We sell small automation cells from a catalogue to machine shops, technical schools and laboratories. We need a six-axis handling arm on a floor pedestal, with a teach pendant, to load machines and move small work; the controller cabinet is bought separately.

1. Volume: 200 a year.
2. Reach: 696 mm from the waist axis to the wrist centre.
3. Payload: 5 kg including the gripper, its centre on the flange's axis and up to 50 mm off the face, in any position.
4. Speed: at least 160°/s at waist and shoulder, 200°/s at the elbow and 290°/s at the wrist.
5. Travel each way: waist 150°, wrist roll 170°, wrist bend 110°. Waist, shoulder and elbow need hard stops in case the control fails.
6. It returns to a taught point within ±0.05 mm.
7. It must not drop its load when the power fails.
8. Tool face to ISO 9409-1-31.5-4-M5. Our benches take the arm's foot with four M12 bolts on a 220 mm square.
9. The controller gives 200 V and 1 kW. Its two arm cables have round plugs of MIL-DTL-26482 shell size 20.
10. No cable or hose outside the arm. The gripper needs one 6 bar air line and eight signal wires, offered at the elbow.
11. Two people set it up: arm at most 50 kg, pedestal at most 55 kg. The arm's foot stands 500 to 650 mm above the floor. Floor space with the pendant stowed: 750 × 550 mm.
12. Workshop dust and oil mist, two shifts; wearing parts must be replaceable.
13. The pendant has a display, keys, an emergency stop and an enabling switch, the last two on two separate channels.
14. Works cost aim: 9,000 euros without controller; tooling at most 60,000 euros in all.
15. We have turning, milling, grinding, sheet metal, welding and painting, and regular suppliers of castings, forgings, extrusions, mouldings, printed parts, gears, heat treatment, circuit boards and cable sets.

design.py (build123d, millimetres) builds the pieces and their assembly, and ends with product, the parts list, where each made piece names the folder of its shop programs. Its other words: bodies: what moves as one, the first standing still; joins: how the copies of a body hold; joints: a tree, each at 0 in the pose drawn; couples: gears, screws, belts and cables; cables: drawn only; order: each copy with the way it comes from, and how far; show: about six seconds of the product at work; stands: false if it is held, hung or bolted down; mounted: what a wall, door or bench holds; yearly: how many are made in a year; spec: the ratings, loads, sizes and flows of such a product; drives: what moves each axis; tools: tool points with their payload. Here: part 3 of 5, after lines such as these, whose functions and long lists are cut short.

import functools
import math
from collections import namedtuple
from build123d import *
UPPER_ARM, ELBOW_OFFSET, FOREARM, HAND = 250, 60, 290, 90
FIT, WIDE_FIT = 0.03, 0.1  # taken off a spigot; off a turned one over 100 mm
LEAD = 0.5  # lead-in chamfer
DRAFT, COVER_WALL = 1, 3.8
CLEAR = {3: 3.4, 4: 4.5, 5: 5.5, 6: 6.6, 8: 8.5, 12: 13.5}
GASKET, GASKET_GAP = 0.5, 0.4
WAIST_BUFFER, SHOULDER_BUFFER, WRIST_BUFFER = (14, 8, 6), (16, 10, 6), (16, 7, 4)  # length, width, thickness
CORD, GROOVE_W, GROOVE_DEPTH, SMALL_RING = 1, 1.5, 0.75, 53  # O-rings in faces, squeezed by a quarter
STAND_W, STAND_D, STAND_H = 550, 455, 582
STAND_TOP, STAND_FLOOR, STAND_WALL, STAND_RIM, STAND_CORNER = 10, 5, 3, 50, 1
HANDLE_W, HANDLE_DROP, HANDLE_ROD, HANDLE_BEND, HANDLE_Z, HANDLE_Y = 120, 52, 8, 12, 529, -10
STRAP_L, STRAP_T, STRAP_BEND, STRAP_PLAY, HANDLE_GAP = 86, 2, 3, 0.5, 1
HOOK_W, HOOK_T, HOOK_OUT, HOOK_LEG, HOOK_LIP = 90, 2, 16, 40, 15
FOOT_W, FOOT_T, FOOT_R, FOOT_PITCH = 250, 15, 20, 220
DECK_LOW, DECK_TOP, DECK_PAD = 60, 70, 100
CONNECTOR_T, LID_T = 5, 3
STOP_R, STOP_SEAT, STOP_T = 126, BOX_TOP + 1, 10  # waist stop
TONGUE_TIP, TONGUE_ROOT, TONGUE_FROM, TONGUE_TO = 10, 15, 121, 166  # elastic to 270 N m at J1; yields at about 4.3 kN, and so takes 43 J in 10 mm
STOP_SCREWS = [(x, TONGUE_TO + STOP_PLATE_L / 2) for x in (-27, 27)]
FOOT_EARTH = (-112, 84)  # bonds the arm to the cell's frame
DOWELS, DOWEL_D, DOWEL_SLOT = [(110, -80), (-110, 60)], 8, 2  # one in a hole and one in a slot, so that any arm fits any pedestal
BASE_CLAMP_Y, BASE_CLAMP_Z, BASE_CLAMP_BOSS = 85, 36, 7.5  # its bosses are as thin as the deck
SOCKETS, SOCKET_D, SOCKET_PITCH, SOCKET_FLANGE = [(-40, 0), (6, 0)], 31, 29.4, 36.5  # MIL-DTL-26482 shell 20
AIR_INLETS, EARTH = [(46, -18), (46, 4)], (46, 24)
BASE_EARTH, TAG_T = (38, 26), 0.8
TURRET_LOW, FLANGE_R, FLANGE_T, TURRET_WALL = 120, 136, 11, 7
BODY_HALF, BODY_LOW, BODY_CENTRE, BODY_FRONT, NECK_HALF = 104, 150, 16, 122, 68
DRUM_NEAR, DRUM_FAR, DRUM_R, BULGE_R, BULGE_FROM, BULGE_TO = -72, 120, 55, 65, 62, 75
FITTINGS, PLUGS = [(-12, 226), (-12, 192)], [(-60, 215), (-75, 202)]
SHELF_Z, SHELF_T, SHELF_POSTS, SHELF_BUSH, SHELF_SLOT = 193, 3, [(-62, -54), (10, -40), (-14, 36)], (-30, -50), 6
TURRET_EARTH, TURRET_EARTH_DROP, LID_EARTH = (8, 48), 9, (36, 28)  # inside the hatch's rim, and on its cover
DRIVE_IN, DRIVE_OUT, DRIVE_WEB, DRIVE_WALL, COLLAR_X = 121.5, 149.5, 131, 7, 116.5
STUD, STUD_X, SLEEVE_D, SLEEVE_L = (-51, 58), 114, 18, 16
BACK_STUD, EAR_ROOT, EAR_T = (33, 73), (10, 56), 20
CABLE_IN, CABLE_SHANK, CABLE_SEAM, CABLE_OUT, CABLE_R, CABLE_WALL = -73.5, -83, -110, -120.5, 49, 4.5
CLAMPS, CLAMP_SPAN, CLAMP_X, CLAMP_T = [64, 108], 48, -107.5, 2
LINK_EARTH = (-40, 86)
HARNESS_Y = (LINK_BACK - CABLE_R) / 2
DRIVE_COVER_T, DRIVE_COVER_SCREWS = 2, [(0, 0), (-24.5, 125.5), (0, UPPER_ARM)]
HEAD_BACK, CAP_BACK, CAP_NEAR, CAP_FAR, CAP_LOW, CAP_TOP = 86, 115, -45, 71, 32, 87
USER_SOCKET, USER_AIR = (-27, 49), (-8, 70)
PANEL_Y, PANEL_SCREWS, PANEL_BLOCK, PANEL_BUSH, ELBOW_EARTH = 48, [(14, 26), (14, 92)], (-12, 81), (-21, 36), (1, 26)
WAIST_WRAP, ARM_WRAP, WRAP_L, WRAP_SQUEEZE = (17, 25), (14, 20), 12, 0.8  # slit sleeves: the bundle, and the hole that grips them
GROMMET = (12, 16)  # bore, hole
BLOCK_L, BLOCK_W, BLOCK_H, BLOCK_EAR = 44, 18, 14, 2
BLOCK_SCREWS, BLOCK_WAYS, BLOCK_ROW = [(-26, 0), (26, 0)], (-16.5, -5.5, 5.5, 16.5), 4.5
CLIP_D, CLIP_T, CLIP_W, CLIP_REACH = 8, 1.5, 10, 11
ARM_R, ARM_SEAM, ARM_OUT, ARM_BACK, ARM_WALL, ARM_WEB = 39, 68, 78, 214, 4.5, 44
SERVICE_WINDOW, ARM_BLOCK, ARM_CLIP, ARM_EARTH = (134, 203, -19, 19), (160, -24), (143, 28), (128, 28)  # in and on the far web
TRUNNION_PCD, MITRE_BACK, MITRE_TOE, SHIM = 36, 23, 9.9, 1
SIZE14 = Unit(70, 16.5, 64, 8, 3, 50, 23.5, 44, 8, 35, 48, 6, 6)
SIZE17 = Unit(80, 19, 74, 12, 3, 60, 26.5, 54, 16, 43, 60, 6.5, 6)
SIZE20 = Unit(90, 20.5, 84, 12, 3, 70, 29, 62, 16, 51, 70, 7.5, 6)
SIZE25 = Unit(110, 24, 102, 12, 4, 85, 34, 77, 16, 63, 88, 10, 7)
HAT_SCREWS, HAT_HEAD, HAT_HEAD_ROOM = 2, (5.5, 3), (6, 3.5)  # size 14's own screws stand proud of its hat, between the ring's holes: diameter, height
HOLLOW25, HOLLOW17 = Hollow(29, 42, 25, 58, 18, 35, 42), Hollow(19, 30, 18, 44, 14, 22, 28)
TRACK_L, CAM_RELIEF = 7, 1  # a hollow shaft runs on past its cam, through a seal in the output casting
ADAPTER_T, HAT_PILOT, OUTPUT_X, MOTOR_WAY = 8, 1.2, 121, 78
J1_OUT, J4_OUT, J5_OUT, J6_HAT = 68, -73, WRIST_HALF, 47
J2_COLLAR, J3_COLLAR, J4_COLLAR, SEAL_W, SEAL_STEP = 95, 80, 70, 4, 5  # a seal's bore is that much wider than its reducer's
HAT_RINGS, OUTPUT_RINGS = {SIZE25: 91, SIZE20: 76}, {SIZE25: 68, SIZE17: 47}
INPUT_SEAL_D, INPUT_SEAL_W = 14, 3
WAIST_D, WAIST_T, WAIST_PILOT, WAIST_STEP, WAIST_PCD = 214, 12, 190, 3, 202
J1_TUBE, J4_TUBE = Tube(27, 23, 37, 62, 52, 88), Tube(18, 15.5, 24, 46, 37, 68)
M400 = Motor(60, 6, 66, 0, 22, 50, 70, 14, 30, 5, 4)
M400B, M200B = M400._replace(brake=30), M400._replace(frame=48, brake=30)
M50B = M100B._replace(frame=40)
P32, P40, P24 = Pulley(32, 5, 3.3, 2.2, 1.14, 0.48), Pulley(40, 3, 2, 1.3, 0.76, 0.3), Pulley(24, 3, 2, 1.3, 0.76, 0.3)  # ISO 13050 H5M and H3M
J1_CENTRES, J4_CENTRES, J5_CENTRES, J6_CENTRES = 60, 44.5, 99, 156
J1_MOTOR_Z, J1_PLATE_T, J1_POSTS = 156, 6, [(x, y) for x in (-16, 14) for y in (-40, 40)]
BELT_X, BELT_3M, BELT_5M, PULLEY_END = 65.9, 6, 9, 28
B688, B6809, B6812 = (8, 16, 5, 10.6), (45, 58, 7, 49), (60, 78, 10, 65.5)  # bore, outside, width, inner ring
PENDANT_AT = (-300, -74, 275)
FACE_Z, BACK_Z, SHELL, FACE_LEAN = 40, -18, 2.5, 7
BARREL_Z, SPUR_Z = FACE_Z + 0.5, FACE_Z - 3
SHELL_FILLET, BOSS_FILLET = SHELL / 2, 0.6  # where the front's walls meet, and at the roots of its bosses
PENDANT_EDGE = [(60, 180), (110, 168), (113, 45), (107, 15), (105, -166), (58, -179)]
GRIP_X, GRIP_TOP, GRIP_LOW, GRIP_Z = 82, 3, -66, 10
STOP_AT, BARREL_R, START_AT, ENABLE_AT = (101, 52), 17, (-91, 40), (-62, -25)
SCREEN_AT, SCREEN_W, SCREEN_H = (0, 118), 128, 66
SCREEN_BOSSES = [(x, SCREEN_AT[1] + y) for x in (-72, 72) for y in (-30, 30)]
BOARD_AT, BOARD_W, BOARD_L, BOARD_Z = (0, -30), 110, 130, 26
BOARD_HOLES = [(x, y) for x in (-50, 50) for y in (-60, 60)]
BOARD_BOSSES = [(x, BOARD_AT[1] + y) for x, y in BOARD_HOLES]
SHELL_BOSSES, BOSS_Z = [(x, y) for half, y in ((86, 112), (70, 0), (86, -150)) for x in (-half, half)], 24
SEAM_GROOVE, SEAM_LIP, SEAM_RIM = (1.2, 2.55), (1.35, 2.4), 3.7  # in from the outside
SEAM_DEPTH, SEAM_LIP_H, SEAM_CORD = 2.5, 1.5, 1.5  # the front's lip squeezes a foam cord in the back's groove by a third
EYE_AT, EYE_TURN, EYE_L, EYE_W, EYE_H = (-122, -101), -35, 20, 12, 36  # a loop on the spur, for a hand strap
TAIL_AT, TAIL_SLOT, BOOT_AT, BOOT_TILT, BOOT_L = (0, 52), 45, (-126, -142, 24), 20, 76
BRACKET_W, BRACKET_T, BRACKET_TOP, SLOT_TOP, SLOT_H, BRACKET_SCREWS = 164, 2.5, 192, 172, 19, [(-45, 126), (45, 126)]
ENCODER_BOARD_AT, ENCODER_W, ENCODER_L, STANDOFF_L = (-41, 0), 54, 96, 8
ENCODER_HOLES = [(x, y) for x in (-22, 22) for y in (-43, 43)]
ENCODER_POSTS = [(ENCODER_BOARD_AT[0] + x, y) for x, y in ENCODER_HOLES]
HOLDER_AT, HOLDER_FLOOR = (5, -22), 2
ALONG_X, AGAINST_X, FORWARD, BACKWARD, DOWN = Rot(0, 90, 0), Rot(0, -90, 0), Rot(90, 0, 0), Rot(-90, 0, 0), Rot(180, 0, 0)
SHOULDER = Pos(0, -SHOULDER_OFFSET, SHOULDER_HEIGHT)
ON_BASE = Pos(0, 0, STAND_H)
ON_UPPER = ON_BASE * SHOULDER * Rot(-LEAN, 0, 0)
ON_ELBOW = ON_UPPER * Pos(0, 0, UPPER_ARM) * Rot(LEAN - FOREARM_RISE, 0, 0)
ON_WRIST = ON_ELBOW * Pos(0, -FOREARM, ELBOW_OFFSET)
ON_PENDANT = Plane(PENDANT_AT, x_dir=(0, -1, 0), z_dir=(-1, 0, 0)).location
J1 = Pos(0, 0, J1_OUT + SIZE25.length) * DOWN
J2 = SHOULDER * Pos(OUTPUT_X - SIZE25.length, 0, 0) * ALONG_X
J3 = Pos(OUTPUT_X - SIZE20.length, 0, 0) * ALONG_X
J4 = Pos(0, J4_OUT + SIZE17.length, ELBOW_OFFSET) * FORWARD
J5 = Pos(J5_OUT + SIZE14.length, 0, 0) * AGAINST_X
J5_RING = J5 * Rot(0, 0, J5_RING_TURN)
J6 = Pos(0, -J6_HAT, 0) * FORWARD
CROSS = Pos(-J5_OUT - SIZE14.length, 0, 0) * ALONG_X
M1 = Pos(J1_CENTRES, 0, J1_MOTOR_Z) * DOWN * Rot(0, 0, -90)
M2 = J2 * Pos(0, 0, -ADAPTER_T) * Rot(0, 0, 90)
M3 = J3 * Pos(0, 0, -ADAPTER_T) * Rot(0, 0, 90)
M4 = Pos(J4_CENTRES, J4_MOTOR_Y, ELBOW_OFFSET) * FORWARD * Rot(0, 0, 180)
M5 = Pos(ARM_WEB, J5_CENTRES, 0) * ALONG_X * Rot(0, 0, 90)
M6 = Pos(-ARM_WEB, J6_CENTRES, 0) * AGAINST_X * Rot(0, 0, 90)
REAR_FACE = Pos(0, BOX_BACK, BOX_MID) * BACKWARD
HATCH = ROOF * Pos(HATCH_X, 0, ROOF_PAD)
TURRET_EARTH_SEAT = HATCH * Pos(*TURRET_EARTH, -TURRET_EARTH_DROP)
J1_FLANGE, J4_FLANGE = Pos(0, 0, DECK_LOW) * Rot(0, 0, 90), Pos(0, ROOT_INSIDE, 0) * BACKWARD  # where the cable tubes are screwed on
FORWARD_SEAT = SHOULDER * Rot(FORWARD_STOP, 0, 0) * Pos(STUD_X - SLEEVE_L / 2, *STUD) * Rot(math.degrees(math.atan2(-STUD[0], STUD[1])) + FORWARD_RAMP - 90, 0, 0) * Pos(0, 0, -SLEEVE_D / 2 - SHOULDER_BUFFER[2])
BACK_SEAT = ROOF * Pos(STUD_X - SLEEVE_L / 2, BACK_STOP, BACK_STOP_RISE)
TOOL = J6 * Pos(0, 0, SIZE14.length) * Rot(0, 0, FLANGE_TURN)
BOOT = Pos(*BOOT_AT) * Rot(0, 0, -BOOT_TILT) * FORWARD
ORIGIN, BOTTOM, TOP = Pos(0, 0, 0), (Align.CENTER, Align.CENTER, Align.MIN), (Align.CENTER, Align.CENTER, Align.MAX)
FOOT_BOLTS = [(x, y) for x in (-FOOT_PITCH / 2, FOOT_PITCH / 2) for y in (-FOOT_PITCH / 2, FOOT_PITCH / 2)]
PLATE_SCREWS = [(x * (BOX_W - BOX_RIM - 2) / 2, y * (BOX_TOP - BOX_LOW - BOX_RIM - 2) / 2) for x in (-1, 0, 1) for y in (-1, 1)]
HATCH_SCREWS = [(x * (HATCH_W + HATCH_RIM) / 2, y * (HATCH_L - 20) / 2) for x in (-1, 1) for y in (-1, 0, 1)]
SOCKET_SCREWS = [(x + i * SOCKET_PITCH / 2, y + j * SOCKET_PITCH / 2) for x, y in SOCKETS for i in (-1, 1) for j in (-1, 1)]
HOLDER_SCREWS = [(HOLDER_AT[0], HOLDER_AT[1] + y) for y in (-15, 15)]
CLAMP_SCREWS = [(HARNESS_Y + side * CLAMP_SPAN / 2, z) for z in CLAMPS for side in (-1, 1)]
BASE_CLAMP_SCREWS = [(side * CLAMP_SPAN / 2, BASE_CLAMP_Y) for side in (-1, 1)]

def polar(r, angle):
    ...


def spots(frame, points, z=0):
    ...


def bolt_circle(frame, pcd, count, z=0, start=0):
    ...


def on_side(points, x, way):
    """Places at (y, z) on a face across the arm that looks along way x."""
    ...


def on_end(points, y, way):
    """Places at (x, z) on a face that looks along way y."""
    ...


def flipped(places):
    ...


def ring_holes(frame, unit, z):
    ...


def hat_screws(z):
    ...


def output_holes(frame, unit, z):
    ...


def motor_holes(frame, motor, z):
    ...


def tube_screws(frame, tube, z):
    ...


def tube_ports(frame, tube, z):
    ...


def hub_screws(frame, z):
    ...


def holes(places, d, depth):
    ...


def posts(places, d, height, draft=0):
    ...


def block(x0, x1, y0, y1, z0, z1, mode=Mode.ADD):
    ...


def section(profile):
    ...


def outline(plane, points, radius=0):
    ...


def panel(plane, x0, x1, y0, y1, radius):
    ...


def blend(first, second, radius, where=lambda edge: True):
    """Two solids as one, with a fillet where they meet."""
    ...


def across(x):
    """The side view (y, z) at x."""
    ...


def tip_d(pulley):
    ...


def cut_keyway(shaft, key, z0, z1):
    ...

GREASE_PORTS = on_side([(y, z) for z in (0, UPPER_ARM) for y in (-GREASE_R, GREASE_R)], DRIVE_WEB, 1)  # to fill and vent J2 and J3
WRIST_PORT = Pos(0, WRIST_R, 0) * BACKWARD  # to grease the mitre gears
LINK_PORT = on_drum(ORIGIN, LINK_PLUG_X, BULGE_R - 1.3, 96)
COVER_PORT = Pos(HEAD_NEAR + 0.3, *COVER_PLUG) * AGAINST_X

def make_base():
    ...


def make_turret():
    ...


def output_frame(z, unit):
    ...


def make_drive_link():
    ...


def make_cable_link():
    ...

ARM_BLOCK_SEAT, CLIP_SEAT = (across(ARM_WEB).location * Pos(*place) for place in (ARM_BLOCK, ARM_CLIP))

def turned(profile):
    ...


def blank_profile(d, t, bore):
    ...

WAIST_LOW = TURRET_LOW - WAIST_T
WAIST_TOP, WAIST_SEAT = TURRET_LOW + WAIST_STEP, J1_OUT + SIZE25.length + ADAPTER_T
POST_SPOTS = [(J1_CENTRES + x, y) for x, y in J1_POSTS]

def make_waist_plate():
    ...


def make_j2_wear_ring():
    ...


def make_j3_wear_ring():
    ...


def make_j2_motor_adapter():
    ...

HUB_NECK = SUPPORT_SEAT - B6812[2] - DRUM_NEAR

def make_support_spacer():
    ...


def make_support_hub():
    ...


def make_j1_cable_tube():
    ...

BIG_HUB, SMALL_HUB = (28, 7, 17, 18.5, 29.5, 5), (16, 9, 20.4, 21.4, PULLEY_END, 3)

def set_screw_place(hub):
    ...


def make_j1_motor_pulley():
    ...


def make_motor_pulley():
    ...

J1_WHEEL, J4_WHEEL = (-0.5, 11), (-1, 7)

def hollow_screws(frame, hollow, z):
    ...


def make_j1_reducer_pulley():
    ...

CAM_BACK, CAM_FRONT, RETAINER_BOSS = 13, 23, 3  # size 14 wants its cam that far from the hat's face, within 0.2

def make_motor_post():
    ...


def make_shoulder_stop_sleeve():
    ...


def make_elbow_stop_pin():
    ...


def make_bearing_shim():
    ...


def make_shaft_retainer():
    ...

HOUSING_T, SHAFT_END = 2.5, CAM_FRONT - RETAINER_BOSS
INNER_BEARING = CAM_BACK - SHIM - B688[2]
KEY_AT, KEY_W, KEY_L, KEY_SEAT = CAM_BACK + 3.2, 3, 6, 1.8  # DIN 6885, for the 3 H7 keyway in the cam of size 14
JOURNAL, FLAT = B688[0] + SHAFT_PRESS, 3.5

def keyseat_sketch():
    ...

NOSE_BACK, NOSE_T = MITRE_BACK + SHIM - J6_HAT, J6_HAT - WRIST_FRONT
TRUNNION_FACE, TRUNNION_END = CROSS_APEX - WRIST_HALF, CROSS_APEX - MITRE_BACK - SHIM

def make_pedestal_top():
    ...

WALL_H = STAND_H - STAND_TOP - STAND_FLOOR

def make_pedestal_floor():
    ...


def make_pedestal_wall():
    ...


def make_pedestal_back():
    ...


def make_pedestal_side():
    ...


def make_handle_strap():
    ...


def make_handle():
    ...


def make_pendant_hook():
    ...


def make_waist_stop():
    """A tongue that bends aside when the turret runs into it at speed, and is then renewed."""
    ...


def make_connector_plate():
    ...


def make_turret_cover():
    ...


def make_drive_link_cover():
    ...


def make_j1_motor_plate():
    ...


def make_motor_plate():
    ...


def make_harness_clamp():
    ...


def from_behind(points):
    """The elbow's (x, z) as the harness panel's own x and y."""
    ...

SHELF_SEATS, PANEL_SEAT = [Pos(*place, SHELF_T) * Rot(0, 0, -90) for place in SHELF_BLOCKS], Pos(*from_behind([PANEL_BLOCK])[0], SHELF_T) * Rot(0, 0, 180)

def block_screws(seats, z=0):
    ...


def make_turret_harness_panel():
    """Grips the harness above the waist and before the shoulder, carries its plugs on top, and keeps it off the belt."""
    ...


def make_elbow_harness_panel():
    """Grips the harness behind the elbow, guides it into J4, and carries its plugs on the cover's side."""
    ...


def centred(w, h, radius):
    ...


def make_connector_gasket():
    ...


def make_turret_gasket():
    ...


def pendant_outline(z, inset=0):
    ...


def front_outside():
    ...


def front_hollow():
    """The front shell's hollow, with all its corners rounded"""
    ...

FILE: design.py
def spur_outline(z, wall):
    """The horn that the cable leaves by."""
    mouth = [(BOOT * Pos(x, 0, -1.6 * wall)).position for x in (1.5 * wall - 19.5, 32)]
    return outline(Plane.XY.offset(z), [(mouth[0].X, mouth[0].Y), (mouth[1].X, mouth[1].Y), (-92, -72 - 2.2 * wall), (-102 + wall / 2, -76 - 2.2 * wall)])


def eye_outline(wall):
    with BuildSketch(mode=Mode.PRIVATE) as sketch:
        with Locations(EYE_AT):
            SlotOverall(EYE_L - 2 * wall, EYE_W - 2 * wall, rotation=EYE_TURN)
    return sketch.sketch


DIMPLES = [(k, y) for k in (0.2, 0.5, 0.8) for y in (-12, -28, -44, -60)]


def boss(points, z, length, d, hole, depth, down=True):
    """Drafted screw bosses whose free end lies at z."""
    frame = [Pos(x, y, z) * (DOWN if down else ORIGIN) for x, y in points]
    posts(frame, d, length, 0.7)
    holes(frame, hole, depth)


def seam_prism(inset, z, height, draft):
    """The shells' outline at their seam, set in and drawn out from z."""
    with BuildSketch(mode=Mode.PRIVATE) as barrel:
        with Locations(STOP_AT):
            Circle(BARREL_R + 1 - inset)
    with BuildSketch(mode=Mode.PRIVATE) as spur:
        add(spur_outline(0, 0))
        offset(amount=-inset)
    with BuildPart(mode=Mode.PRIVATE) as prism:
        for shape in (pendant_outline(0, inset), spur.sketch, barrel.sketch):
            extrude(Pos(0, 0, z) * shape, abs(height), dir=(0, 0, height), taper=draft)
    return prism.part


def seam_band(insets, z, height, play=0):
    """A band round the seam that narrows away from z"""
    with BuildPart(mode=Mode.PRIVATE) as band:
        add(seam_prism(insets[0] + play, z, height, DRAFT))
        add(seam_prism(insets[1] - play, z, height, -DRAFT), mode=Mode.SUBTRACT)
    return band.part


def pendant_front_moulding():
    under = FACE_Z - SHELL
    with BuildPart(mode=Mode.PRIVATE) as eye:
        extrude(eye_outline(0), EYE_H, taper=DRAFT / 2)
        extrude(eye_outline(SHELL), EYE_H, taper=-DRAFT / 2, mode=Mode.SUBTRACT)
    with BuildPart() as shell:
        add(blend(front_outside(), eye.part, SHELL_FILLET, lambda edge: edge.length > EYE_H / 2))
        add(front_hollow(), mode=Mode.SUBTRACT)
        add(seam_band(SEAM_LIP, 0, -SEAM_LIP_H))
        boss(SHELL_BOSSES, BOSS_Z, under - BOSS_Z + 0.5, 6, 2.3, 12)
        boss(SCREEN_BOSSES, under - 5, 5.5, 5, 1.7, 5.7)
        boss(BOARD_BOSSES, BOARD_Z + 1.6, under - BOARD_Z - 1.1, 6, 2.3, 9)
        fillet([e for e in shell.edges().filter_by(GeomType.CIRCLE) if e.is_closed and abs(e.center().Z - under) < 0.01], BOSS_FILLET)
        extrude(panel(Plane.XY.offset(FACE_Z), -SCREEN_W / 2 - 1.5, SCREEN_W / 2 + 1.5, SCREEN_AT[1] - SCREEN_H / 2 - 1.5, SCREEN_AT[1] + SCREEN_H / 2 + 1.5, 4), SHELL, dir=(0, 0, -1), taper=30, mode=Mode.SUBTRACT)
        extrude(panel(Plane.XY.offset(FACE_Z), -TAIL_SLOT / 2, TAIL_SLOT / 2, TAIL_AT[1] - 1.5, TAIL_AT[1] + 1.5, 1), -SHELL, mode=Mode.SUBTRACT)  # slot for the keypad's tail
        holes([Pos(*STOP_AT, BARREL_Z)], 16.2, SHELL + 0.5)
        holes([Pos(*START_AT, FACE_Z)], 12.2, SHELL)
        low, high = Vector(PENDANT_EDGE[3][0], 0, GRIP_Z), Vector(GRIP_X, 0, FACE_Z + 0.5)
        lift = Vector(high.Z - low.Z, 0, low.X - high.X).normalized() * 3.4
        centres = [low + (high - low) * k + lift + Vector(0, y, 0) for k, y in DIMPLES]
        with Locations(*[(way * c.X, c.Y, c.Z) for c in centres for way in (-1, 1)]):
            Sphere(4, rotation=(90, 0, 0), mode=Mode.SUBTRACT)
    return shell.part


def make_pendant_front():
    with BuildPart() as shell:
        add(pendant_front_moulding())
        holes([BOOT * Pos(0, 0, 1)], 16, 7)
    return shell.part

def back_body(wall):
    depth = -BACK_Z - wall
    with BuildPart(mode=Mode.PRIVATE) as body:
        extrude(pendant_outline(0, wall), depth, dir=(0, 0, -1), taper=FACE_LEAN)
        fillet(body.faces().sort_by(Axis.Z)[0].edges(), 8 - wall)
        extrude(outline(across(0), [(138, BACK_Z + wall), (190, wall - 2), (190, BACK_Z - 1), (138, BACK_Z - 1)]), 120, both=True, mode=Mode.SUBTRACT)
        posts([Pos(*STOP_AT, wall - 8) * DOWN], 2 * (BARREL_R - wall) + 1.5, 8 - wall, 2)
        extrude(spur_outline(0, wall), 8 - wall, dir=(0, 0, -1), taper=1.5)
    return body.part


def back_hollow():
    """The wall thickens toward the seam, to take the groove"""
    with BuildPart(mode=Mode.PRIVATE) as hollow:
        add(back_body(SHELL))
        add(seam_prism(SEAM_RIM, 0, BACK_Z, DRAFT), mode=Mode.INTERSECT)
    return hollow.part


def screw_towers():
    """They reach up into the front shell, so that its bosses stay short"""
    with BuildPart(mode=Mode.PRIVATE) as towers:
        posts(spots(ORIGIN, SHELL_BOSSES, BOSS_Z), 10.5, BOSS_Z - BACK_Z - SHELL, 1)
    return towers.part


def make_pendant_back():
    with BuildPart() as shell:
        add(back_body(0))
        add([back_hollow(), seam_band(SEAM_GROOVE, 0, -SEAM_DEPTH)], mode=Mode.SUBTRACT)
        add(screw_towers())
        with Locations(*spots(ORIGIN, SHELL_BOSSES, BACK_Z)):
            Cone(4, 3.3, BOSS_Z - BACK_Z - SHELL, align=BOTTOM, mode=Mode.SUBTRACT)
        holes(spots(ORIGIN, SHELL_BOSSES, BOSS_Z), 3.2, SHELL)
        posts(spots(ORIGIN, BRACKET_SCREWS, BACK_Z + 9), 6, 9 - SHELL + 0.5, 1)
        holes(spots(ORIGIN, BRACKET_SCREWS, BACK_Z + 9), 2.3, 9)
        holes([Pos(*ENABLE_AT, BACK_Z + SHELL)], 16.2, SHELL)
    return shell.part


def make_pendant_bracket():
    half = BRACKET_W / 2
    with BuildPart() as bracket:
        with BuildSketch() as sketch:
            with BuildLine():
                Polyline((-half, BRACKET_TOP - 7), (-half, 116), (half, 116), (half, BRACKET_TOP - 7))
                ThreePointArc((half, BRACKET_TOP - 7), (0, BRACKET_TOP), (-half, BRACKET_TOP - 7))
            make_face()
            fillet(sketch.vertices(), 10)
            with Locations((0, SLOT_TOP - SLOT_H / 2)):
                RectangleRounded(HOOK_W + 12, SLOT_H, 4, mode=Mode.SUBTRACT)
        extrude(amount=BRACKET_T)
        holes(spots(ORIGIN, BRACKET_SCREWS, BRACKET_T), 3.2, BRACKET_T)
    return bracket.part


# ======================================================================== Boards, bare
def bare_board(w, length, points):
    with BuildPart() as board:
        Box(w, length, 1.6, align=BOTTOM)
        holes(spots(ORIGIN, points, 1.6), 3.2, 1.6)
    return board.part


def make_encoder_board():
    return bare_board(ENCODER_W, ENCODER_L, ENCODER_HOLES)


def make_pendant_board():
    return bare_board(BOARD_W, BOARD_L, BOARD_HOLES)


# ======================================================================== Bought parts
HEADS = {3: (5.5, 2.5), 4: (7, 3), 5: (8.5, 4), 6: (10, 5), 8: (13, 6)}  # ISO 4762: head, key


@functools.cache
def screw(size):
    """A screw by its catalogue name, its head bearing on z = 0."""
    kind, sizes = size.split()
    d, length = (float(v) for v in sizes.lstrip("M").split("x"))
    shank = [(0, -length), (d, -length, 0.12 * d)]
    head, key, top = {
        "ISO4762": lambda: ([(d, 0), (HEADS[d][0], 0), (HEADS[d][0], d, 0.1 * d)], HEADS[d][1], d),
        "ISO7380": lambda: ([(d, 0), (1.9 * d, 0), (1.9 * d, 0.08 * d), (1.5 * d, 0.36 * d), (0.9 * d, 0.55 * d)], 0.63 * d, 0.55 * d),
        "ISO10642": lambda: ([(d, -0.62 * d), (2.23 * d, 0)], 0.66 * d, 0),
        "ISO4026": lambda: ([(d, 0)], 0.5 * d, 0),
        "ISO4017": lambda: ([(d, 0)], 0, 0),
        "TAPPING": lambda: ([(d, 0), (1.9 * d, 0), (1.9 * d, 0.45 * d), (1.25 * d, 0.83 * d)], 0.6 * d, 0.83 * d),
    }[kind]()
    if kind == "TAPPING":
        shank = [(0, -length), (0.2 * d, -length), (d, 0.8 * d - length)]
    with BuildPart() as part:
        revolve(section([*shank, *head, (0, top)]), Axis.Z)
        with BuildSketch(Plane.XY.offset(top)):
            RegularPolygon((key or 1.5 * d) / 2, 6, major_radius=False)
        if key:
            extrude(amount=-0.4 * d, mode=Mode.SUBTRACT)
        else:
            extrude(amount=0.625 * d)
    return part.part


def nut(d, across_flats, height):
    with BuildPart() as part:
        with BuildSketch():
            RegularPolygon(across_flats / 2, 6, major_radius=False)
            Circle(d / 2, mode=Mode.SUBTRACT)
        extrude(amount=height)
    return part.part


def rubber_foot(d, h):
    return turned([(0, 0), (d, 0), (0.84 * d, -h), (0, -h)])


def inner_ring(bearing):
    return turned(blank_profile(bearing[3], bearing[2], bearing[0]))


def outer_ring(bearing):
    _, outside, width, inner = bearing
    return turned([(inner + 0.2, 0), (outside, 0, 0.3), (outside, width, 0.3), (inner + 0.2, width)])


def thin_bearing(bearing):
    middle, width = (bearing[0] + bearing[1]) / 4, bearing[2]
    with BuildPart() as inner:
        add(inner_ring(bearing))
        with Locations((0, 0, width / 2)):
            Torus(middle - 0.8, width / 4)
    with BuildPart() as outer:
        add(outer_ring(bearing))
        with Locations((0, 0, width / 2)):
            Torus(middle - 0.8, width / 4 + 0.03, mode=Mode.SUBTRACT)
    return inner.part, outer.part


def lip_seal(shaft, bore):
    """Its open side, at z = 0, faces the grease."""
    wall = min(3, (bore - shaft) / 3)
    return turned([(shaft - 0.6, 2), (shaft + wall, 0.8), (shaft + wall, SEAL_W - 1), (bore - wall, SEAL_W - 1), (bore - wall, 0), (bore + 0.2, 0, 0.3), (bore + 0.2, SEAL_W), (shaft + 0.8, SEAL_W), (shaft - 0.6, 2.8)])


def input_seal():
    shaft, bore, width = B688[0], INPUT_SEAL_D + 0.2, INPUT_SEAL_W
    return turned([(shaft - 0.3, 0.8), (shaft + 1.8, 0.4), (shaft + 1.8, width - 1), (bore - 2, width - 1), (bore - 2, 0), (bore, 0), (bore, width, 0.3), (shaft + 0.6, width), (shaft - 0.3, 1.4)])


def sealing_cap(bore, depth, floor):
    return turned([(0, 0), (bore + 0.3, 0), (bore + 0.3, depth, LEAD), (bore - 5, depth), (bore - 5, floor), (0, floor)])


def o_ring(bore):
    with BuildPart() as part:
        Torus((bore + CORD) / 2, CORD / 2)
    return part.part


def buffer(size):
    with BuildPart() as part:
        extrude(centred(*size[:2], 1), size[2])
    return part.part


def slit_sleeve(wrap):
    return turned(blank_profile(wrap[1] + WRAP_SQUEEZE, WRAP_L, wrap[0]))


def grommet(bore, hole):
    rim = hole + 4
    return turned([(bore, -2, LEAD), (rim, -2, 1), (rim, 0), (hole, 0), (hole, SHELF_T), (rim, SHELF_T), (rim, SHELF_T + 2, 1), (bore, SHELF_T + 2, LEAD)])


def hex_spacer():
    with BuildPart() as part:
        with BuildSketch():
            RegularPolygon(4, 6, major_radius=False)
        extrude(amount=SHELF_Z - WAIST_TOP)
        posts([ORIGIN], 5, 8)
        holes([Pos(0, 0, SHELF_Z - WAIST_TOP)], 5, 10)
    return part.part


def connector_block():
    """The block with its eight plugs in, all on the open face"""
    with BuildPart() as part:
        extrude(centred(BLOCK_L, BLOCK_W, 1), BLOCK_H)
        extrude(centred(BLOCK_L + 16, 8, 3), BLOCK_EAR)
        holes(spots(ORIGIN, BLOCK_SCREWS, BLOCK_EAR), CLEAR[3], BLOCK_EAR)
    return part.part


CLIP_LOOP = Pos(0, -CLIP_REACH, CLIP_D / 2 + CLIP_T)


def cable_clip():
    with BuildPart() as part:
        block(-CLIP_W / 2, CLIP_W / 2, -CLIP_REACH, 4, 0, CLIP_T)
        with Locations(CLIP_LOOP * ALONG_X):
            Cylinder(CLIP_D / 2 + CLIP_T - 0.1, CLIP_W)
            Cylinder(CLIP_D / 2, CLIP_W, mode=Mode.SUBTRACT)
        holes([Pos(0, 0, CLIP_T)], CLEAR[3], CLIP_T)
    return part.part


def flexspline(unit, hollow=None):
    """The hat with the outer ring of the crossed-roller bearing; a hollow unit has its input cover too."""
    outer, cup = unit.outer - FIT, CAM_FRONT if unit == SIZE14 else unit.length - 1
    with BuildPart() as part:
        revolve(section([(unit.hat, 0), (outer, 0), (outer, unit.ring, 0.3), (unit.inner + 0.1, unit.ring), (unit.inner + 0.1, 2.3), (unit.cam + 1.2, 2.3), (unit.cam + 1.2, cup), (unit.cam + 0.1, cup), (unit.cam + 0.1, 1.5), (unit.hat, 1.5)]), Axis.Z)
        if hollow:
            revolve(section([(hollow.shaft + 0.1, 0), (hollow.shaft + 0.1, -hollow.boss_end), (hollow.boss, -hollow.boss_end, LEAD), (hollow.boss, -ADAPTER_T), (outer, -ADAPTER_T, 0.3), (outer, 0)]), Axis.Z)
        if unit == SIZE14:
            posts(hat_screws(0), *HAT_HEAD)
        holes(ring_holes(ORIGIN, unit, unit.ring), unit.screw + 0.5, unit.ring + ADAPTER_T)
    return part.part


def circular_spline(unit):
    with BuildPart() as part:
        revolve(section([(unit.cam + 1.3, 2.5), (unit.inner - FIT, 2.5), (unit.inner - FIT, unit.length, 0.3), (unit.cam + 1.3, unit.length)]), Axis.Z)
        holes(output_holes(ORIGIN, unit, 0), unit.screw + 0.5, unit.plain)
        holes(output_holes(ORIGIN, unit, -unit.plain), unit.screw, unit.thread)
    return part.part


def hollow_cam(unit, hollow):
    front = unit.length - 1
    with BuildPart() as part:
        revolve(section([(hollow.bore, -hollow.end), (hollow.shaft - FIT, -hollow.end, 0.3), (hollow.shaft - FIT, front - 8), (unit.cam, front - 8), (unit.cam, front),
                         (hollow.track, front), (hollow.track, front + TRACK_L, 0.8), (hollow.bore, front + TRACK_L)]), Axis.Z)
        holes(hollow_screws(DOWN, hollow, hollow.end), 3, 8)
    return part.part


CAM_SEAT = M400.out - ADAPTER_T


def motor_cam(unit):
    front, bore = unit.length - 1, M400.shaft + 0.02
    with BuildPart() as part:
        revolve(section([(bore, 4), (24, 4), (24, front - 8), (unit.cam, front - 8), (unit.cam, front), (10, front), (10, CAM_SEAT + 3), (CLEAR[5], CAM_SEAT + 3), (CLEAR[5], CAM_SEAT), (bore, CAM_SEAT)]), Axis.Z)
        cut_keyway(M400.shaft, M400.key, 4, CAM_SEAT)
    return part.part


def shaft_cam():
    bore = JOURNAL + 0.02
    with BuildPart() as part:
        revolve(section([(bore, CAM_BACK), (14, CAM_BACK), (14, CAM_BACK + 3), (SIZE14.cam, CAM_BACK + 3), (SIZE14.cam, CAM_FRONT), (bore, CAM_FRONT)]), Axis.Z)
        cut_keyway(B688[0], KEY_W, CAM_BACK, CAM_FRONT)
    return part.part


def motor_outline(motor, z, notched=True):
    with BuildSketch(Plane.XY.offset(z), mode=Mode.PRIVATE) as sketch:
        Rectangle(motor.side, motor.side)
        Circle(motor.pcd / 2 + 3.5, mode=Mode.INTERSECT)
        if notched:
            with PolarLocations(motor.pcd / 2 + 1, 4, 45):
                Circle(5, mode=Mode.SUBTRACT)
    return sketch.sketch


def power_plug(motor):
    """The middle of the outer face of the outlet for the power lead."""
    return Vector(motor.side / 2 + 7, 0, 10 - motor.frame)


def encoder_plug(motor):
    return Vector(motor.side / 2 + 5, 0, -motor.frame - motor.brake - motor.encoder / 2)


def stator(motor):
    plug = power_plug(motor)
    with BuildPart() as part:
        extrude(motor_outline(motor, 0, False), -motor.flange)
        extrude(motor_outline(motor, -motor.flange), motor.flange - motor.frame)
        posts([Pos(0, 0, 2.5)], motor.spigot - FIT, 2.5)
        block(motor.side / 2 - 1, plug.X, -7, 7, plug.Z - 8, plug.Z + 8)
        holes(motor_holes(ORIGIN, motor, 0), CLEAR[4], motor.flange)
        holes([Pos(0, 0, 3)], motor.shaft + 0.1, motor.frame + 3)
        holes([Pos(0, 0, -motor.flange - 4)], 0.55 * motor.side, motor.frame - motor.flange - 8)
    return part.part


def rotor(motor):
    with BuildPart() as part:
        posts([Pos(0, 0, motor.out)], motor.shaft - 0.02, motor.out + motor.frame + motor.brake + 8)
        posts([Pos(0, 0, -motor.flange - 4.2)], 0.55 * motor.side - 0.8, motor.frame - motor.flange - 8.4)
        block(0, motor.shaft / 2 + 0.4 * motor.key, 0.01 - motor.key / 2, motor.key / 2 - 0.01, 0.45 * motor.out, motor.out - 2)
        holes([Pos(0, 0, motor.out)], 5 if motor.shaft > 8 else 3, 12)
    return part.part


def brake(motor):
    with BuildPart() as part:
        extrude(motor_outline(motor, -motor.frame), -motor.brake)
        holes([Pos(0, 0, -motor.frame)], motor.shaft + 0.1, motor.brake)
    return part.part


def encoder(motor):
    front, plug = -motor.frame - motor.brake, encoder_plug(motor)
    with BuildPart() as part:
        revolve(section([(motor.shaft + 0.1, front), (motor.side - 6, front), (motor.side - 6, front - motor.encoder, 2), (0, front - motor.encoder), (0, front - 9), (motor.shaft + 0.1, front - 9)]), Axis.Z)
        block(motor.side / 2 - 6, plug.X, -6, 6, plug.Z - 5, plug.Z + 5)
    return part.part


def belt(first, second, centres, width):
    with BuildPart() as part:
        with BuildSketch():
            for back, mode in ((0.4 * first.pitch, Mode.ADD), (0, Mode.SUBTRACT)):
                r0, r1 = tip_d(first) / 2 + back, tip_d(second) / 2 + back
                angle = math.degrees(math.acos((r0 - r1) / centres))
                (x0, y0), (x1, y1) = polar(r0, angle), polar(r1, angle)
                with BuildLine():
                    ThreePointArc((x0, y0), (-r0, 0), (x0, -y0))
                    Line((x0, -y0), (centres + x1, -y1))
                    ThreePointArc((centres + x1, -y1), (centres + r1, 0), (centres + x1, y1))
                    Line((centres + x1, y1), (x0, y0))
                make_face(mode=mode)
        extrude(amount=width, dir=(0, 0, 1))
    return part.part


MITRE_TEETH, MITRE_SCREW = 25, 19.3


def mitre_gear():
    """Module 1, face 6, its apex at the origin."""
    pitch, toe = MITRE_TEETH / 2, 0.66
    with BuildPart() as gear:
        tip, root = (2 * pitch + 1.41, pitch - 0.71), (2 * pitch - 5, pitch + 2.5)
        revolve(section([(JOURNAL + 0.02, MITRE_BACK), (root[0], MITRE_BACK, 0.3), root, tip, (tip[0] * toe, tip[1] * toe), (root[0] * toe, root[1] * toe), (JOURNAL + 0.02, root[1] * toe)]), Axis.Z)
        gaps = []
        for k in (0.55, 1.1):
            with BuildSketch(Plane((pitch * k, 0, pitch * k), x_dir=(1, 0, -1), z_dir=(1, 0, 1)), mode=Mode.PRIVATE) as gap:
                with BuildLine():
                    for side in (-k, k):
                        ThreePointArc((-1.25 * k, 0.52 * side), (0, 0.83 * side), (1.2 * k, 1.42 * side))
                    Line((-1.25 * k, -0.52 * k), (-1.25 * k, 0.52 * k))
                    Line((1.2 * k, -1.42 * k), (1.2 * k, 1.42 * k))
                make_face()
            gaps.append(gap.sketch)
        space = loft(gaps, ruled=True, mode=Mode.PRIVATE)
        with PolarLocations(0, MITRE_TEETH):
            add(space, mode=Mode.SUBTRACT)
        holes([Pos(10, 0, MITRE_SCREW) * ALONG_X], 4, 8)
    return gear.part


def parallel_key():
    with BuildPart() as key:
        extrude(keyseat_sketch(), KEY_W)
    return key.part


def round_socket():
    with BuildPart() as part:
        extrude(centred(SOCKET_FLANGE, SOCKET_FLANGE, 3.5), 3)
        revolve(section([(0, -20), (SOCKET_D - 0.6, -20, 1), (SOCKET_D - 0.6, 3), (31.8, 3), (31.8, 17, 0.5), (28, 17), (28, 8), (0, 8)]), Axis.Z)
        holes(bolt_circle(ORIGIN, SOCKET_PITCH * math.sqrt(2), 4, 3, 45), CLEAR[3], 3)
    return part.part


def fitting(thread, reach, d, length, bore):
    """A threaded stem with a body on it."""
    with BuildPart() as part:
        revolve(section([(bore, -reach), (thread, -reach, 0.4), (thread, 0), (d, 0), (d, length, 1.5), (bore, length)]), Axis.Z)
    return part.part


CELL_D, CELL_L, CELL_AT = 14.3, 50.3, [(-8.3, 10), (8.3, 10)]


def cell_holder():
    with BuildPart() as part:
        Box(33, 57, 12.5, align=BOTTOM)
        holes(on_end(CELL_AT, CELL_L / 2 + 0.1, 1), CELL_D + 0.1, CELL_L + 0.2)
        block(-4, 4, -CELL_L / 2, CELL_L / 2, HOLDER_FLOOR, 13, Mode.SUBTRACT)
        holes(spots(ORIGIN, [(0, y - HOLDER_AT[1]) for _, y in HOLDER_SCREWS], HOLDER_FLOOR), CLEAR[3], HOLDER_FLOOR)
    return part.part


def display():
    with BuildPart() as part:
        extrude(centred(152, 70, 2), -1.6)
        extrude(centred(134, 70, 1), 4.9)
        extrude(centred(SCREEN_W - 2, SCREEN_H - 2, 2), 5.6)
        holes(spots(ORIGIN, [(x, y - SCREEN_AT[1]) for x, y in SCREEN_BOSSES]), 2.5, 2)
    return part.part


KEY_ROWS = [(60, 5, 26, 20, 11), (37, 5, 26, 22, 11), (15, 6, 24, 19, 15), (-76, 5, 28, 22, 14), (-98, 6, 27, 21, 15), (-118, 6, 27, 22, 14), (-136, 6, 27, 22, 14), (-154, 6, 27, 22, 14)]  # Y, keys, pitch, width, height
AXIS_KEYS = [(x, y) for x in (-50, -22, 22, 50) for y in (-10, -32, -54)]


def keypad():
    right = [(77, 74), (77, 28), (72, 5), (72, -68), (86, -102), (86, -165)]
    with BuildPart() as part:
        extrude(outline(Plane.XY, [*right, *[(-x, y) for x, y in right[::-1]]], 4), 0.8, dir=(0, 0, 1))
        with BuildSketch(Plane.XY.offset(0.8)):
            for y, count, pitch, w, h in KEY_ROWS:
                with Locations((0, y)), GridLocations(pitch, 0, count, 1):
                    RectangleRounded(w, h, 2)
            with Locations(*AXIS_KEYS):
                RectangleRounded(25, 18, 7)
        extrude(amount=1.2)
    return part.part


def panel_switch(thread, behind, front):
    return turned([(0, -behind), (thread, -behind), (thread, 0), *front])


def cable_boot():
    ribs = [p for z in range(BOOT_L - 28, BOOT_L, 7) for p in ((22 - z / 12, z), (22 - z / 12, z + 4.5), (11, z + 4.5), (11, z + 7))]
    return turned([(8.2, -8), (16, -8), (16, 0), (24, 0), (24, 12), *ribs, (8.2, BOOT_L)])


# ======================================================================== Assembly
# Screws in the drives, set screws and the screws of the covers go in with medium thread lock; plugs, and screws that reach a grease room, with thread sealant.
# Cap screws are of class 12.9. The output faces of J5 and J6 and those of the trunnion and its spacer, too narrow for an O-ring, are joined with liquid gasket.
SCREWS = {
    "Foot bolt": "ISO4017 M12x60", "Waist screw": "ISO4762 M5x20", "Waist stop screw": "ISO4762 M8x12", "Stop plate screw": "ISO4762 M8x20", "Shoulder stop screw": "ISO4762 M8x30", "Bonding screw": "ISO4017 M8x12",
    "J1 ring screw": "ISO4762 M4x40", "J1 output screw": "ISO4762 M4x22", "J1 pulley screw": "ISO4762 M3x16", "J1 post screw": "ISO4762 M4x40", "J1 set screw": "ISO4026 M5x6",
    "J2 ring screw": "ISO4762 M4x40", "J2 output screw": "ISO4762 M4x25", "J3 ring screw": "ISO4762 M3x35", "J3 output screw": "ISO4762 M3x22",
    "J4 ring screw": "ISO4762 M3x35", "J4 output screw": "ISO4762 M3x20", "J4 pulley screw": "ISO4762 M3x12",
    "J5 ring screw": "ISO4762 M3x25", "J5 output screw": "ISO4762 M3x16", "J6 ring screw": "ISO4762 M3x25", "J6 output screw": "ISO4762 M3x16",
    "Motor screw": "ISO4762 M4x12", "Small motor screw": "ISO4762 M4x8", "Motor plate screw": "ISO4762 M3x10", "Cam screw with thread lock": "ISO4762 M5x12",
    "Pulley set screw": "ISO4026 M3x4", "Gear set screw": "ISO4026 M4x6", "Retainer screw": "ISO10642 M3x10", "Tube screw": "ISO4762 M3x10",
    "Hub screw": "ISO4762 M3x25", "Clamp screw": "ISO4762 M3x8", "Trunnion screw": "ISO4762 M3x16", "Nose screw": "ISO4762 M4x16",
    "Link cover screw": "ISO4762 M4x12", "Elbow cover screw": "ISO4762 M4x16", "Forearm cover screw": "ISO4762 M3x12", "Plate screw with thread lock": "ISO7380 M4x10",
    "Socket screw": "ISO7380 M3x8", "Board screw": "ISO7380 M3x8", "Holder screw": "ISO7380 M3x5", "Earth screw": "ISO4762 M4x6", "Earth stud": "ISO4762 M4x10",
    "Panel screw": "ISO4762 M3x8", "Spacer screw": "ISO4762 M5x10", "Gear screw": "ISO7380 M3x8", "Grease plug": "ISO4026 M5x5", "Blanking screw": "ISO4026 M5x5",
    "Shell screw": "TAPPING 2.9x9.5", "Display screw": "TAPPING 2.2x6.5", "Pendant board screw": "TAPPING 2.9x9.5", "Bracket screw": "TAPPING 2.9x9.5",
}


def screws(name, places):
    return [place * screw(SCREWS[name]) for place in places]


# Where each drive, cover and fitting lies in the product
R1, R2, R3, R4, R5, R6 = ON_BASE * J1, ON_BASE * J2, ON_ELBOW * J3, ON_ELBOW * J4, ON_WRIST * J5, ON_WRIST * J6
D1, D2, D3, D4, D5, D6 = ON_BASE * M1, ON_BASE * M2, ON_ELBOW * M3, ON_ELBOW * M4, ON_WRIST * M5, ON_WRIST * M6
OUT2, OUT3 = ON_UPPER * output_frame(0, SIZE25), ON_UPPER * output_frame(UPPER_ARM, SIZE20)
CROSSWISE, FLANGE = ON_WRIST * CROSS, ON_WRIST * TOOL
MITRES = [ON_WRIST * AGAINST_X * Rot(0, 0, -90), ON_WRIST * FORWARD]
HUBS = [frame * Pos(DRUM_NEAR, 0, 0) * ALONG_X for frame in (ON_BASE * SHOULDER, ON_ELBOW)]
WHEEL1, WHEEL4 = R1 * DOWN * Pos(0, 0, HOLLOW25.end), R4 * DOWN * Pos(0, 0, HOLLOW17.end)
TUBE1, TUBE4 = ON_BASE * J1_FLANGE, ON_WRIST * J4_FLANGE
FACE1, FACE4 = R1 * Pos(0, 0, SIZE25.length) * DOWN, R4 * Pos(0, 0, SIZE17.length) * DOWN
RING5, IN_SEAT = ON_WRIST * J5_RING, Pos(0, 0, -CAM_RELIEF) * DOWN
REAR, LID = ON_BASE * REAR_FACE * Pos(0, 0, GASKET_GAP), ON_BASE * HATCH * Pos(0, 0, GASKET_GAP)
SQUEEZED, OVER = Pos(0, 0, (GASKET_GAP - GASKET) / 2), Rot(0, 180, 0)
HOLDER, ENCODER_BOARD = LID * Pos(*HOLDER_AT) * OVER, LID * Pos(*ENCODER_BOARD_AT, LID_T - STANDOFF_L) * OVER
PENDANT_BOARD, SCREEN = ON_PENDANT * Pos(*BOARD_AT, BOARD_Z + 1.6) * OVER, ON_PENDANT * Pos(*SCREEN_AT, FACE_Z - SHELL - 5)
SIDES = [Plane((way * STAND_W / 2, 0, 0), x_dir=(0, way, 0), z_dir=(way, 0, 0)).location for way in (-1, 1)]
STRAPS = [side * Pos(way * HANDLE_Y, HANDLE_Z, 0) for side, way in zip(SIDES, (-1, 1))]
HANDLES = [strap * Pos(0, 0, HANDLE_ROD / 2 + STRAP_PLAY) for strap in STRAPS]
STOP_BUTTON, START_BUTTON = ON_PENDANT * Pos(*STOP_AT, BARREL_Z), ON_PENDANT * Pos(*START_AT, FACE_Z)
ENABLING = ON_PENDANT * Pos(*ENABLE_AT, BACK_Z) * DOWN
CABLE_PLUG = Pos(-120, STAND_D / 2 + 45, 14) * ALONG_X
# Earth points, masked from the paint: screws in base, cable link, turret, elbow and forearm; studs in the connector plate and the turret cover
EARTH_SCREWS = [ON_BASE * Pos(*BASE_EARTH, DECK_LOW) * DOWN, ON_UPPER * on_side([LINK_EARTH], CLAMP_X, -1)[0], ON_BASE * TURRET_EARTH_SEAT,
                ON_ELBOW * on_end([ELBOW_EARTH], PANEL_Y, 1)[0], ON_WRIST * on_side([ARM_EARTH], ARM_WEB, 1)[0]]
EARTH_STUDS = [REAR * Pos(*EARTH) * DOWN, LID * Pos(*LID_EARTH) * DOWN]
HARNESS_X = (CLAMP_X + CABLE_SHANK - CABLE_WALL) / 2
USER_PORTS = [ON_ELBOW * place for place in on_end([USER_SOCKET, USER_AIR], CAP_BACK, 1)]
WALL_Z = STAND_FLOOR + WALL_H / 2
SHELF, PANEL = ON_BASE * Pos(0, 0, SHELF_Z), ON_ELBOW * Plane((0, PANEL_Y, 0), x_dir=(-1, 0, 0), z_dir=(0, 1, 0)).location
BLOCKS, CLIP = [*[SHELF * place for place in SHELF_SEATS], PANEL * PANEL_SEAT, ON_WRIST * ARM_BLOCK_SEAT], ON_WRIST * CLIP_SEAT
GRIPPED, IN_GROOVE = Pos(0, 0, (SHELF_T - WRAP_L) / 2), Pos(0, 0, -GROOVE_DEPTH / 2)
BASE_LOOM_Z = BASE_CLAMP_Z + WAIST_WRAP[1] / 2


def within(frame, places):
    return [frame * place for place in places]


def side_view(frame, x):
    return frame * across(x).location


if __name__ == "__main__":
    side, strap, handle, post = make_pedestal_side(), make_handle_strap(), make_handle(), make_motor_post()
    stop_sleeve, hub, clamp, small_plate, small_pulley = make_shoulder_stop_sleeve(), make_support_hub(), make_harness_clamp(), make_motor_plate(), make_motor_pulley()
    shim, retainer, gear, key, socket = make_bearing_shim(), make_shaft_retainer(), mitre_gear(), parallel_key(), round_socket()
    pad, foot, standoff, cell = buffer(WRIST_BUFFER), rubber_foot(12, 7), turned(blank_profile(4.2, STANDOFF_L, 3)), turned(blank_profile(CELL_D, CELL_L, 0))
    washer, foot_nut, switch_nut, air_union, air_nut = turned(blank_profile(24, 2.5, 13)), nut(12, 18, 10.8), nut(16, 19, 3), fitting(10, 12, 15, 14, 4), nut(10, 14, 3)
    tag, panel_nut, gear_washer, dowel = turned(blank_profile(8, TAG_T, 4.3)), nut(12, 14, 2), turned(blank_profile(10, 1, 3.2)), turned([(0, 0), (DOWEL_D, 0, 0.8), (DOWEL_D, 2 * DOWEL_D, 0.8), (0, 2 * DOWEL_D)])
    waist_sleeve, arm_sleeve, spacer, plugs, stop_pin, earth_nut = slit_sleeve(WAIST_WRAP), slit_sleeve(ARM_WRAP), hex_spacer(), connector_block(), make_elbow_stop_pin(), nut(4, 7, 3.2)
    waist_buffer, shoulder_buffer, small_ring, small_seal = buffer(WAIST_BUFFER), buffer(SHOULDER_BUFFER), o_ring(SMALL_RING), input_seal()
    small_in, small_out, (big_in, big_out), (wrist_in, wrist_out) = inner_ring(B688), outer_ring(B688), thin_bearing(B6812), thin_bearing(B6809)
    stator50, rotor50, brake50, encoder50 = stator(M50B), rotor(M50B), brake(M50B), encoder(M50B)
    small_bearings = [frame * Pos(0, 0, z) for frame, z in ((R5, -HOUSING_T), (R5, INNER_BEARING), (CROSSWISE, -HOUSING_T), (CROSSWISE, TRUNNION_END - B688[2]), (R6, NOSE_BACK), (R6, INNER_BEARING))]
    retainers = [R5 * Pos(0, 0, CAM_FRONT), R6 * Pos(0, 0, CAM_FRONT), D5 * Pos(0, 0, PULLEY_END), D6 * Pos(0, 0, PULLEY_END)]
    gear_ends = [place * Pos(0, 0, MITRE_TOE) * DOWN for place in MITRES]
    wrist_bearing = ON_WRIST * Pos(-ARM_WEB, 0, 0) * AGAINST_X
    assembly = Compound(children=[
        make_pedestal_floor(),  # Pedestal floor-1
        Pos(0, -STAND_D / 2, WALL_Z) * BACKWARD * make_pedestal_wall(),  # Pedestal wall-1
        Pos(0, STAND_D / 2, WALL_Z) * FORWARD * make_pedestal_back(),  # Pedestal back-1
        *[place * Pos(0, WALL_Z, -STAND_WALL) * side for place in SIDES],  # Pedestal side
        Pos(0, 0, STAND_H - STAND_TOP) * make_pedestal_top(),  # Pedestal top-1
        *[place * strap for place in STRAPS],  # Handle strap
        *[place * handle for place in HANDLES],  # Handle
        SIDES[0] * Pos(-PENDANT_AT[1], PENDANT_AT[2] + SLOT_TOP, 0) * make_pendant_hook(),  # Pendant hook-1
        *screws("Foot bolt", flipped(spots(ON_BASE, FOOT_BOLTS, -STAND_TOP))),  # Foot bolt
        *[place * washer for place in spots(ON_BASE, FOOT_BOLTS, FOOT_T)],  # Foot washer
        *[place * foot_nut for place in spots(ON_BASE, FOOT_BOLTS, FOOT_T + 2.5)],  # Foot nut
        *[place * dowel for place in spots(ON_BASE, DOWELS, -DOWEL_D)],  # Foot dowel

        ON_BASE * make_base(),  # Base-1
        TUBE1 * make_j1_cable_tube(),  # J1 cable tube-1
        *screws("Tube screw", tube_screws(TUBE1, J1_TUBE, -3)),  # Tube screw
        FACE1 * IN_SEAT * lip_seal(HOLLOW25.track, HOLLOW25.seal),  # J1 shaft seal-1
        FACE1 * IN_GROOVE * o_ring(OUTPUT_RINGS[SIZE25]),  # J1 O-ring-1
        *screws("Bonding screw", spots(ON_BASE, [FOOT_EARTH], FOOT_T)),  # Bonding screw
        ON_BASE * Pos(0, 0, STOP_SEAT) * make_waist_stop(),  # Waist stop-1
        *screws("Stop plate screw", spots(ON_BASE, STOP_SCREWS, STOP_SEAT + STOP_T)),  # Stop plate screw

        *[place * Rot(0, 0, 90) * waist_buffer for way in (-1, 1) for place in within(ON_BASE, on_side([(TONGUE_FROM + WAIST_BUFFER[0] / 2, STOP_SEAT + STOP_T - WAIST_BUFFER[1] / 2)], way * TONGUE_TIP / 2, way))],  # Waist buffer
        ON_BASE * REAR_FACE * SQUEEZED * make_connector_gasket(),  # Connector gasket-1
        REAR * make_connector_plate(),  # Connector plate-1
        *screws("Plate screw with thread lock", spots(REAR, PLATE_SCREWS, CONNECTOR_T)),  # Plate screw with thread lock
        REAR * Pos(*SOCKETS[0], CONNECTOR_T) * socket,  # Power socket-1
        REAR * Pos(*SOCKETS[1], CONNECTOR_T) * socket,  # Signal socket-1
        *screws("Socket screw", spots(REAR, SOCKET_SCREWS, CONNECTOR_T + 3)),  # Socket screw
        *[place * air_union for place in spots(REAR, AIR_INLETS, CONNECTOR_T)],  # Air inlet
        *[place * air_nut for place in [*spots(REAR, AIR_INLETS, -3), USER_PORTS[1] * Pos(0, 0, -COVER_WALL - 3)]],  # Air nut
        *[place * tag for place in EARTH_SCREWS + EARTH_STUDS],  # Earth tag
        *screws("Earth screw", [place * Pos(0, 0, TAG_T) for place in EARTH_SCREWS]),  # Earth screw
        *screws("Earth stud", [REAR * Pos(*EARTH, CONNECTOR_T), LID * Pos(*LID_EARTH, LID_T)]),  # Earth stud
        *[place * Pos(0, 0, TAG_T) * earth_nut for place in EARTH_STUDS],  # Earth nut

        R1 * circular_spline(SIZE25),  # J1 circular spline-1
        R1 * flexspline(SIZE25, HOLLOW25),  # J1 flexspline-1
        R1 * hollow_cam(SIZE25, HOLLOW25),  # J1 wave generator-1
        *screws("J1 output screw", output_holes(R1, SIZE25, J1_OUT - DECK_LOW)),  # J1 output screw
        *screws("J1 ring screw", ring_holes(R1, SIZE25, SIZE25.ring)),  # J1 ring screw
        ON_BASE * make_waist_plate(),  # Waist plate-1
        *screws("Waist screw", flipped(bolt_circle(ON_BASE, WAIST_PCD, 12, WAIST_LOW))),  # Waist screw
        WHEEL1 * make_j1_reducer_pulley(),  # J1 reducer pulley-1
        *screws("J1 pulley screw", hollow_screws(WHEEL1, HOLLOW25, J1_WHEEL[1])),  # J1 pulley screw
        WHEEL1 * Pos(0, 0, 0.7) * belt(P32, P32, J1_CENTRES, BELT_5M),  # J1 belt-1
        *[place * post for place in spots(ON_BASE, POST_SPOTS, WAIST_TOP)],  # Motor post
        *screws("J1 post screw", spots(ON_BASE, POST_SPOTS, J1_MOTOR_Z)),  # J1 post screw
        ON_BASE * Pos(J1_CENTRES, 0, J1_MOTOR_Z - J1_PLATE_T) * make_j1_motor_plate(),  # J1 motor plate-1
        D1 * stator(M400),  # J1 motor stator-1
        D1 * rotor(M400),  # J1 motor rotor-1
        D1 * encoder(M400),  # J1 encoder-1
        D1 * make_j1_motor_pulley(),  # J1 motor pulley-1
        *screws("J1 set screw", [D1 * set_screw_place(BIG_HUB) * Pos(0, 0, -1)]),  # J1 set screw
        *screws("Motor screw", [place for frame in (D1, D2, D3) for place in flipped(motor_holes(frame, M400, -M400.flange))]),  # Motor screw

        ON_BASE * make_turret(),  # Turret-1
        *screws("Waist stop screw", [ON_BASE * Pos(0, -STOP_R, TURRET_LOW) * DOWN]),  # Waist stop screw
        *[place * shoulder_buffer for place in within(ON_BASE, [FORWARD_SEAT, BACK_SEAT])],  # Shoulder buffer
        *[place * spacer for place in spots(ON_BASE, SHELF_POSTS, WAIST_TOP)],  # Panel spacer
        SHELF * make_turret_harness_panel(),  # Turret harness panel-1
        *screws("Spacer screw", spots(SHELF, SHELF_POSTS, SHELF_T)),  # Spacer screw
        within(ON_BASE, on_side(FITTINGS, -BODY_HALF - 3, -1))[0] * air_union,  # Air outlet-1
        within(ON_BASE, on_side(FITTINGS, -BODY_HALF - 17, -1))[0] * turned([(0, -10), (4, -10, 0.4), (4, 0), (8, 0), (8, 13, 1), (0, 13)]),  # Blanking plug-1
        within(ON_BASE, on_side(FITTINGS, -BODY_HALF - 3, -1))[1] * fitting(6, 6, 16, 12, 0),  # Breather-1
        ON_BASE * HATCH * SQUEEZED * make_turret_gasket(),  # Turret gasket-1
        LID * make_turret_cover(),  # Turret cover-1
        *screws("Plate screw with thread lock", spots(LID, HATCH_SCREWS, LID_T)),  # Plate screw with thread lock
        *[place * standoff for place in flipped(spots(LID, ENCODER_POSTS, LID_T))],  # Standoff
        ENCODER_BOARD * make_encoder_board(),  # Encoder board-1
        *screws("Board screw", flipped(spots(LID, ENCODER_POSTS, LID_T - STANDOFF_L - 1.6))),  # Board screw
        HOLDER * cell_holder(),  # Cell holder-1
        *screws("Holder screw", flipped(spots(LID, HOLDER_SCREWS, -HOLDER_FLOOR))),  # Holder screw
        *[place * cell for place in within(HOLDER, on_end(CELL_AT, -CELL_L / 2, 1))],  # Cell

        R2 * make_j2_motor_adapter(),  # J2 motor adapter-1
        D2 * stator(M400B),  # J2 motor stator-1
        D2 * rotor(M400B),  # J2 motor rotor-1
        D2 * brake(M400B),  # J2 brake-1
        D2 * encoder(M400B),  # J2 encoder-1
        R2 * flexspline(SIZE25),  # J2 flexspline-1
        R2 * Rot(0, 0, 90) * motor_cam(SIZE25),  # J2 wave generator-1
        OUT2 * circular_spline(SIZE25),  # J2 circular spline-1
        *screws("Cam screw with thread lock", [frame * Pos(0, 0, CAM_SEAT + 3) for frame in (R2, R3)]),  # Cam screw with thread lock
        *screws("J2 ring screw", ring_holes(R2, SIZE25, SIZE25.ring)),  # J2 ring screw
        *screws("J2 output screw", output_holes(OUT2, SIZE25, DRIVE_WEB - OUTPUT_X)),  # J2 output screw
        ON_UPPER * Pos(DRUM_FAR - SEAL_W, 0, 0) * ALONG_X * lip_seal(J2_COLLAR, SIZE25.outer + SEAL_STEP),  # J2 seal-1
        R2 * IN_GROOVE * o_ring(HAT_RINGS[SIZE25]),  # J2 O-ring-1

        ON_UPPER * make_drive_link(),  # Drive link-1
        side_view(ON_UPPER, DRIVE_OUT) * make_drive_link_cover(),  # Drive link cover-1
        *screws("Plate screw with thread lock", within(ON_UPPER, on_side(DRIVE_COVER_SCREWS, DRIVE_OUT + DRIVE_COVER_T, 1))),  # Plate screw with thread lock
        ON_UPPER * Pos(COLLAR_X, 0, 0) * ALONG_X * make_j2_wear_ring(),  # J2 wear ring-1
        ON_UPPER * Pos(COLLAR_X, 0, UPPER_ARM) * ALONG_X * make_j3_wear_ring(),  # J3 wear ring-1
        *screws("Grease plug", [*within(ON_UPPER, GREASE_PORTS), ON_WRIST * WRIST_PORT * Pos(0, 0, -0.3), *tube_ports(TUBE1, J1_TUBE, 0), *tube_ports(TUBE4, J4_TUBE, 0)]),  # Grease plug
        *screws("Blanking screw", [ON_UPPER * LINK_PORT, ON_ELBOW * COVER_PORT]),  # Blanking screw
        *[place * stop_sleeve for place in within(ON_UPPER, on_side([STUD, BACK_STUD], STUD_X, -1))],  # Shoulder stop sleeve
        *screws("Shoulder stop screw", within(ON_UPPER, on_side([STUD, BACK_STUD], STUD_X - SLEEVE_L, -1))),  # Shoulder stop screw
        ON_UPPER * make_cable_link(),  # Cable link-1
        *[place * hub for place in HUBS],  # Support hub
        HUBS[0] * make_support_spacer(),  # Support spacer-1
        *screws("Hub screw", [place for frame in HUBS for place in flipped(hub_screws(frame, HUB_NECK))]),  # Hub screw
        *[place * Pos(0, 0, HUB_NECK) * big_in for place in HUBS],  # Support bearing inner ring
        *[place * Pos(0, 0, HUB_NECK) * big_out for place in HUBS],  # Support bearing outer ring
        *[side_view(ON_UPPER, CLAMP_X - CLAMP_T) * Pos(HARNESS_Y, z) * clamp for z in CLAMPS],  # Harness clamp
        ON_BASE * Pos(0, BASE_CLAMP_Y, BASE_CLAMP_Z - CLAMP_T) * clamp,  # Harness clamp-3
        *screws("Clamp screw", within(ON_UPPER, on_side(CLAMP_SCREWS, CLAMP_X - CLAMP_T, -1)) + flipped(spots(ON_BASE, BASE_CLAMP_SCREWS, BASE_CLAMP_Z - CLAMP_T))),  # Clamp screw
        *[place * waist_sleeve for place in (ON_BASE * Pos(0, BASE_CLAMP_Y - WRAP_L / 2, BASE_LOOM_Z) * BACKWARD, SHELF * GRIPPED)],  # Waist sleeve
        *[place * arm_sleeve for place in (*[ON_UPPER * Pos(HARNESS_X, HARNESS_Y, z - WRAP_L / 2) for z in CLAMPS], SHELF * Pos(*SHELF_BUSH) * GRIPPED, PANEL * Pos(*from_behind([PANEL_BUSH])[0]) * GRIPPED)],  # Arm sleeve
        PANEL * make_elbow_harness_panel(),  # Elbow harness panel-1
        PANEL * Pos(0, ELBOW_OFFSET) * grommet(*GROMMET),  # Grommet-1
        *[place * plugs for place in BLOCKS],  # Connector block
        *screws("Panel screw", [*block_screws(BLOCKS, BLOCK_EAR), *spots(PANEL, from_behind(PANEL_SCREWS), SHELF_T), CLIP * Pos(0, 0, CLIP_T)]),  # Panel screw
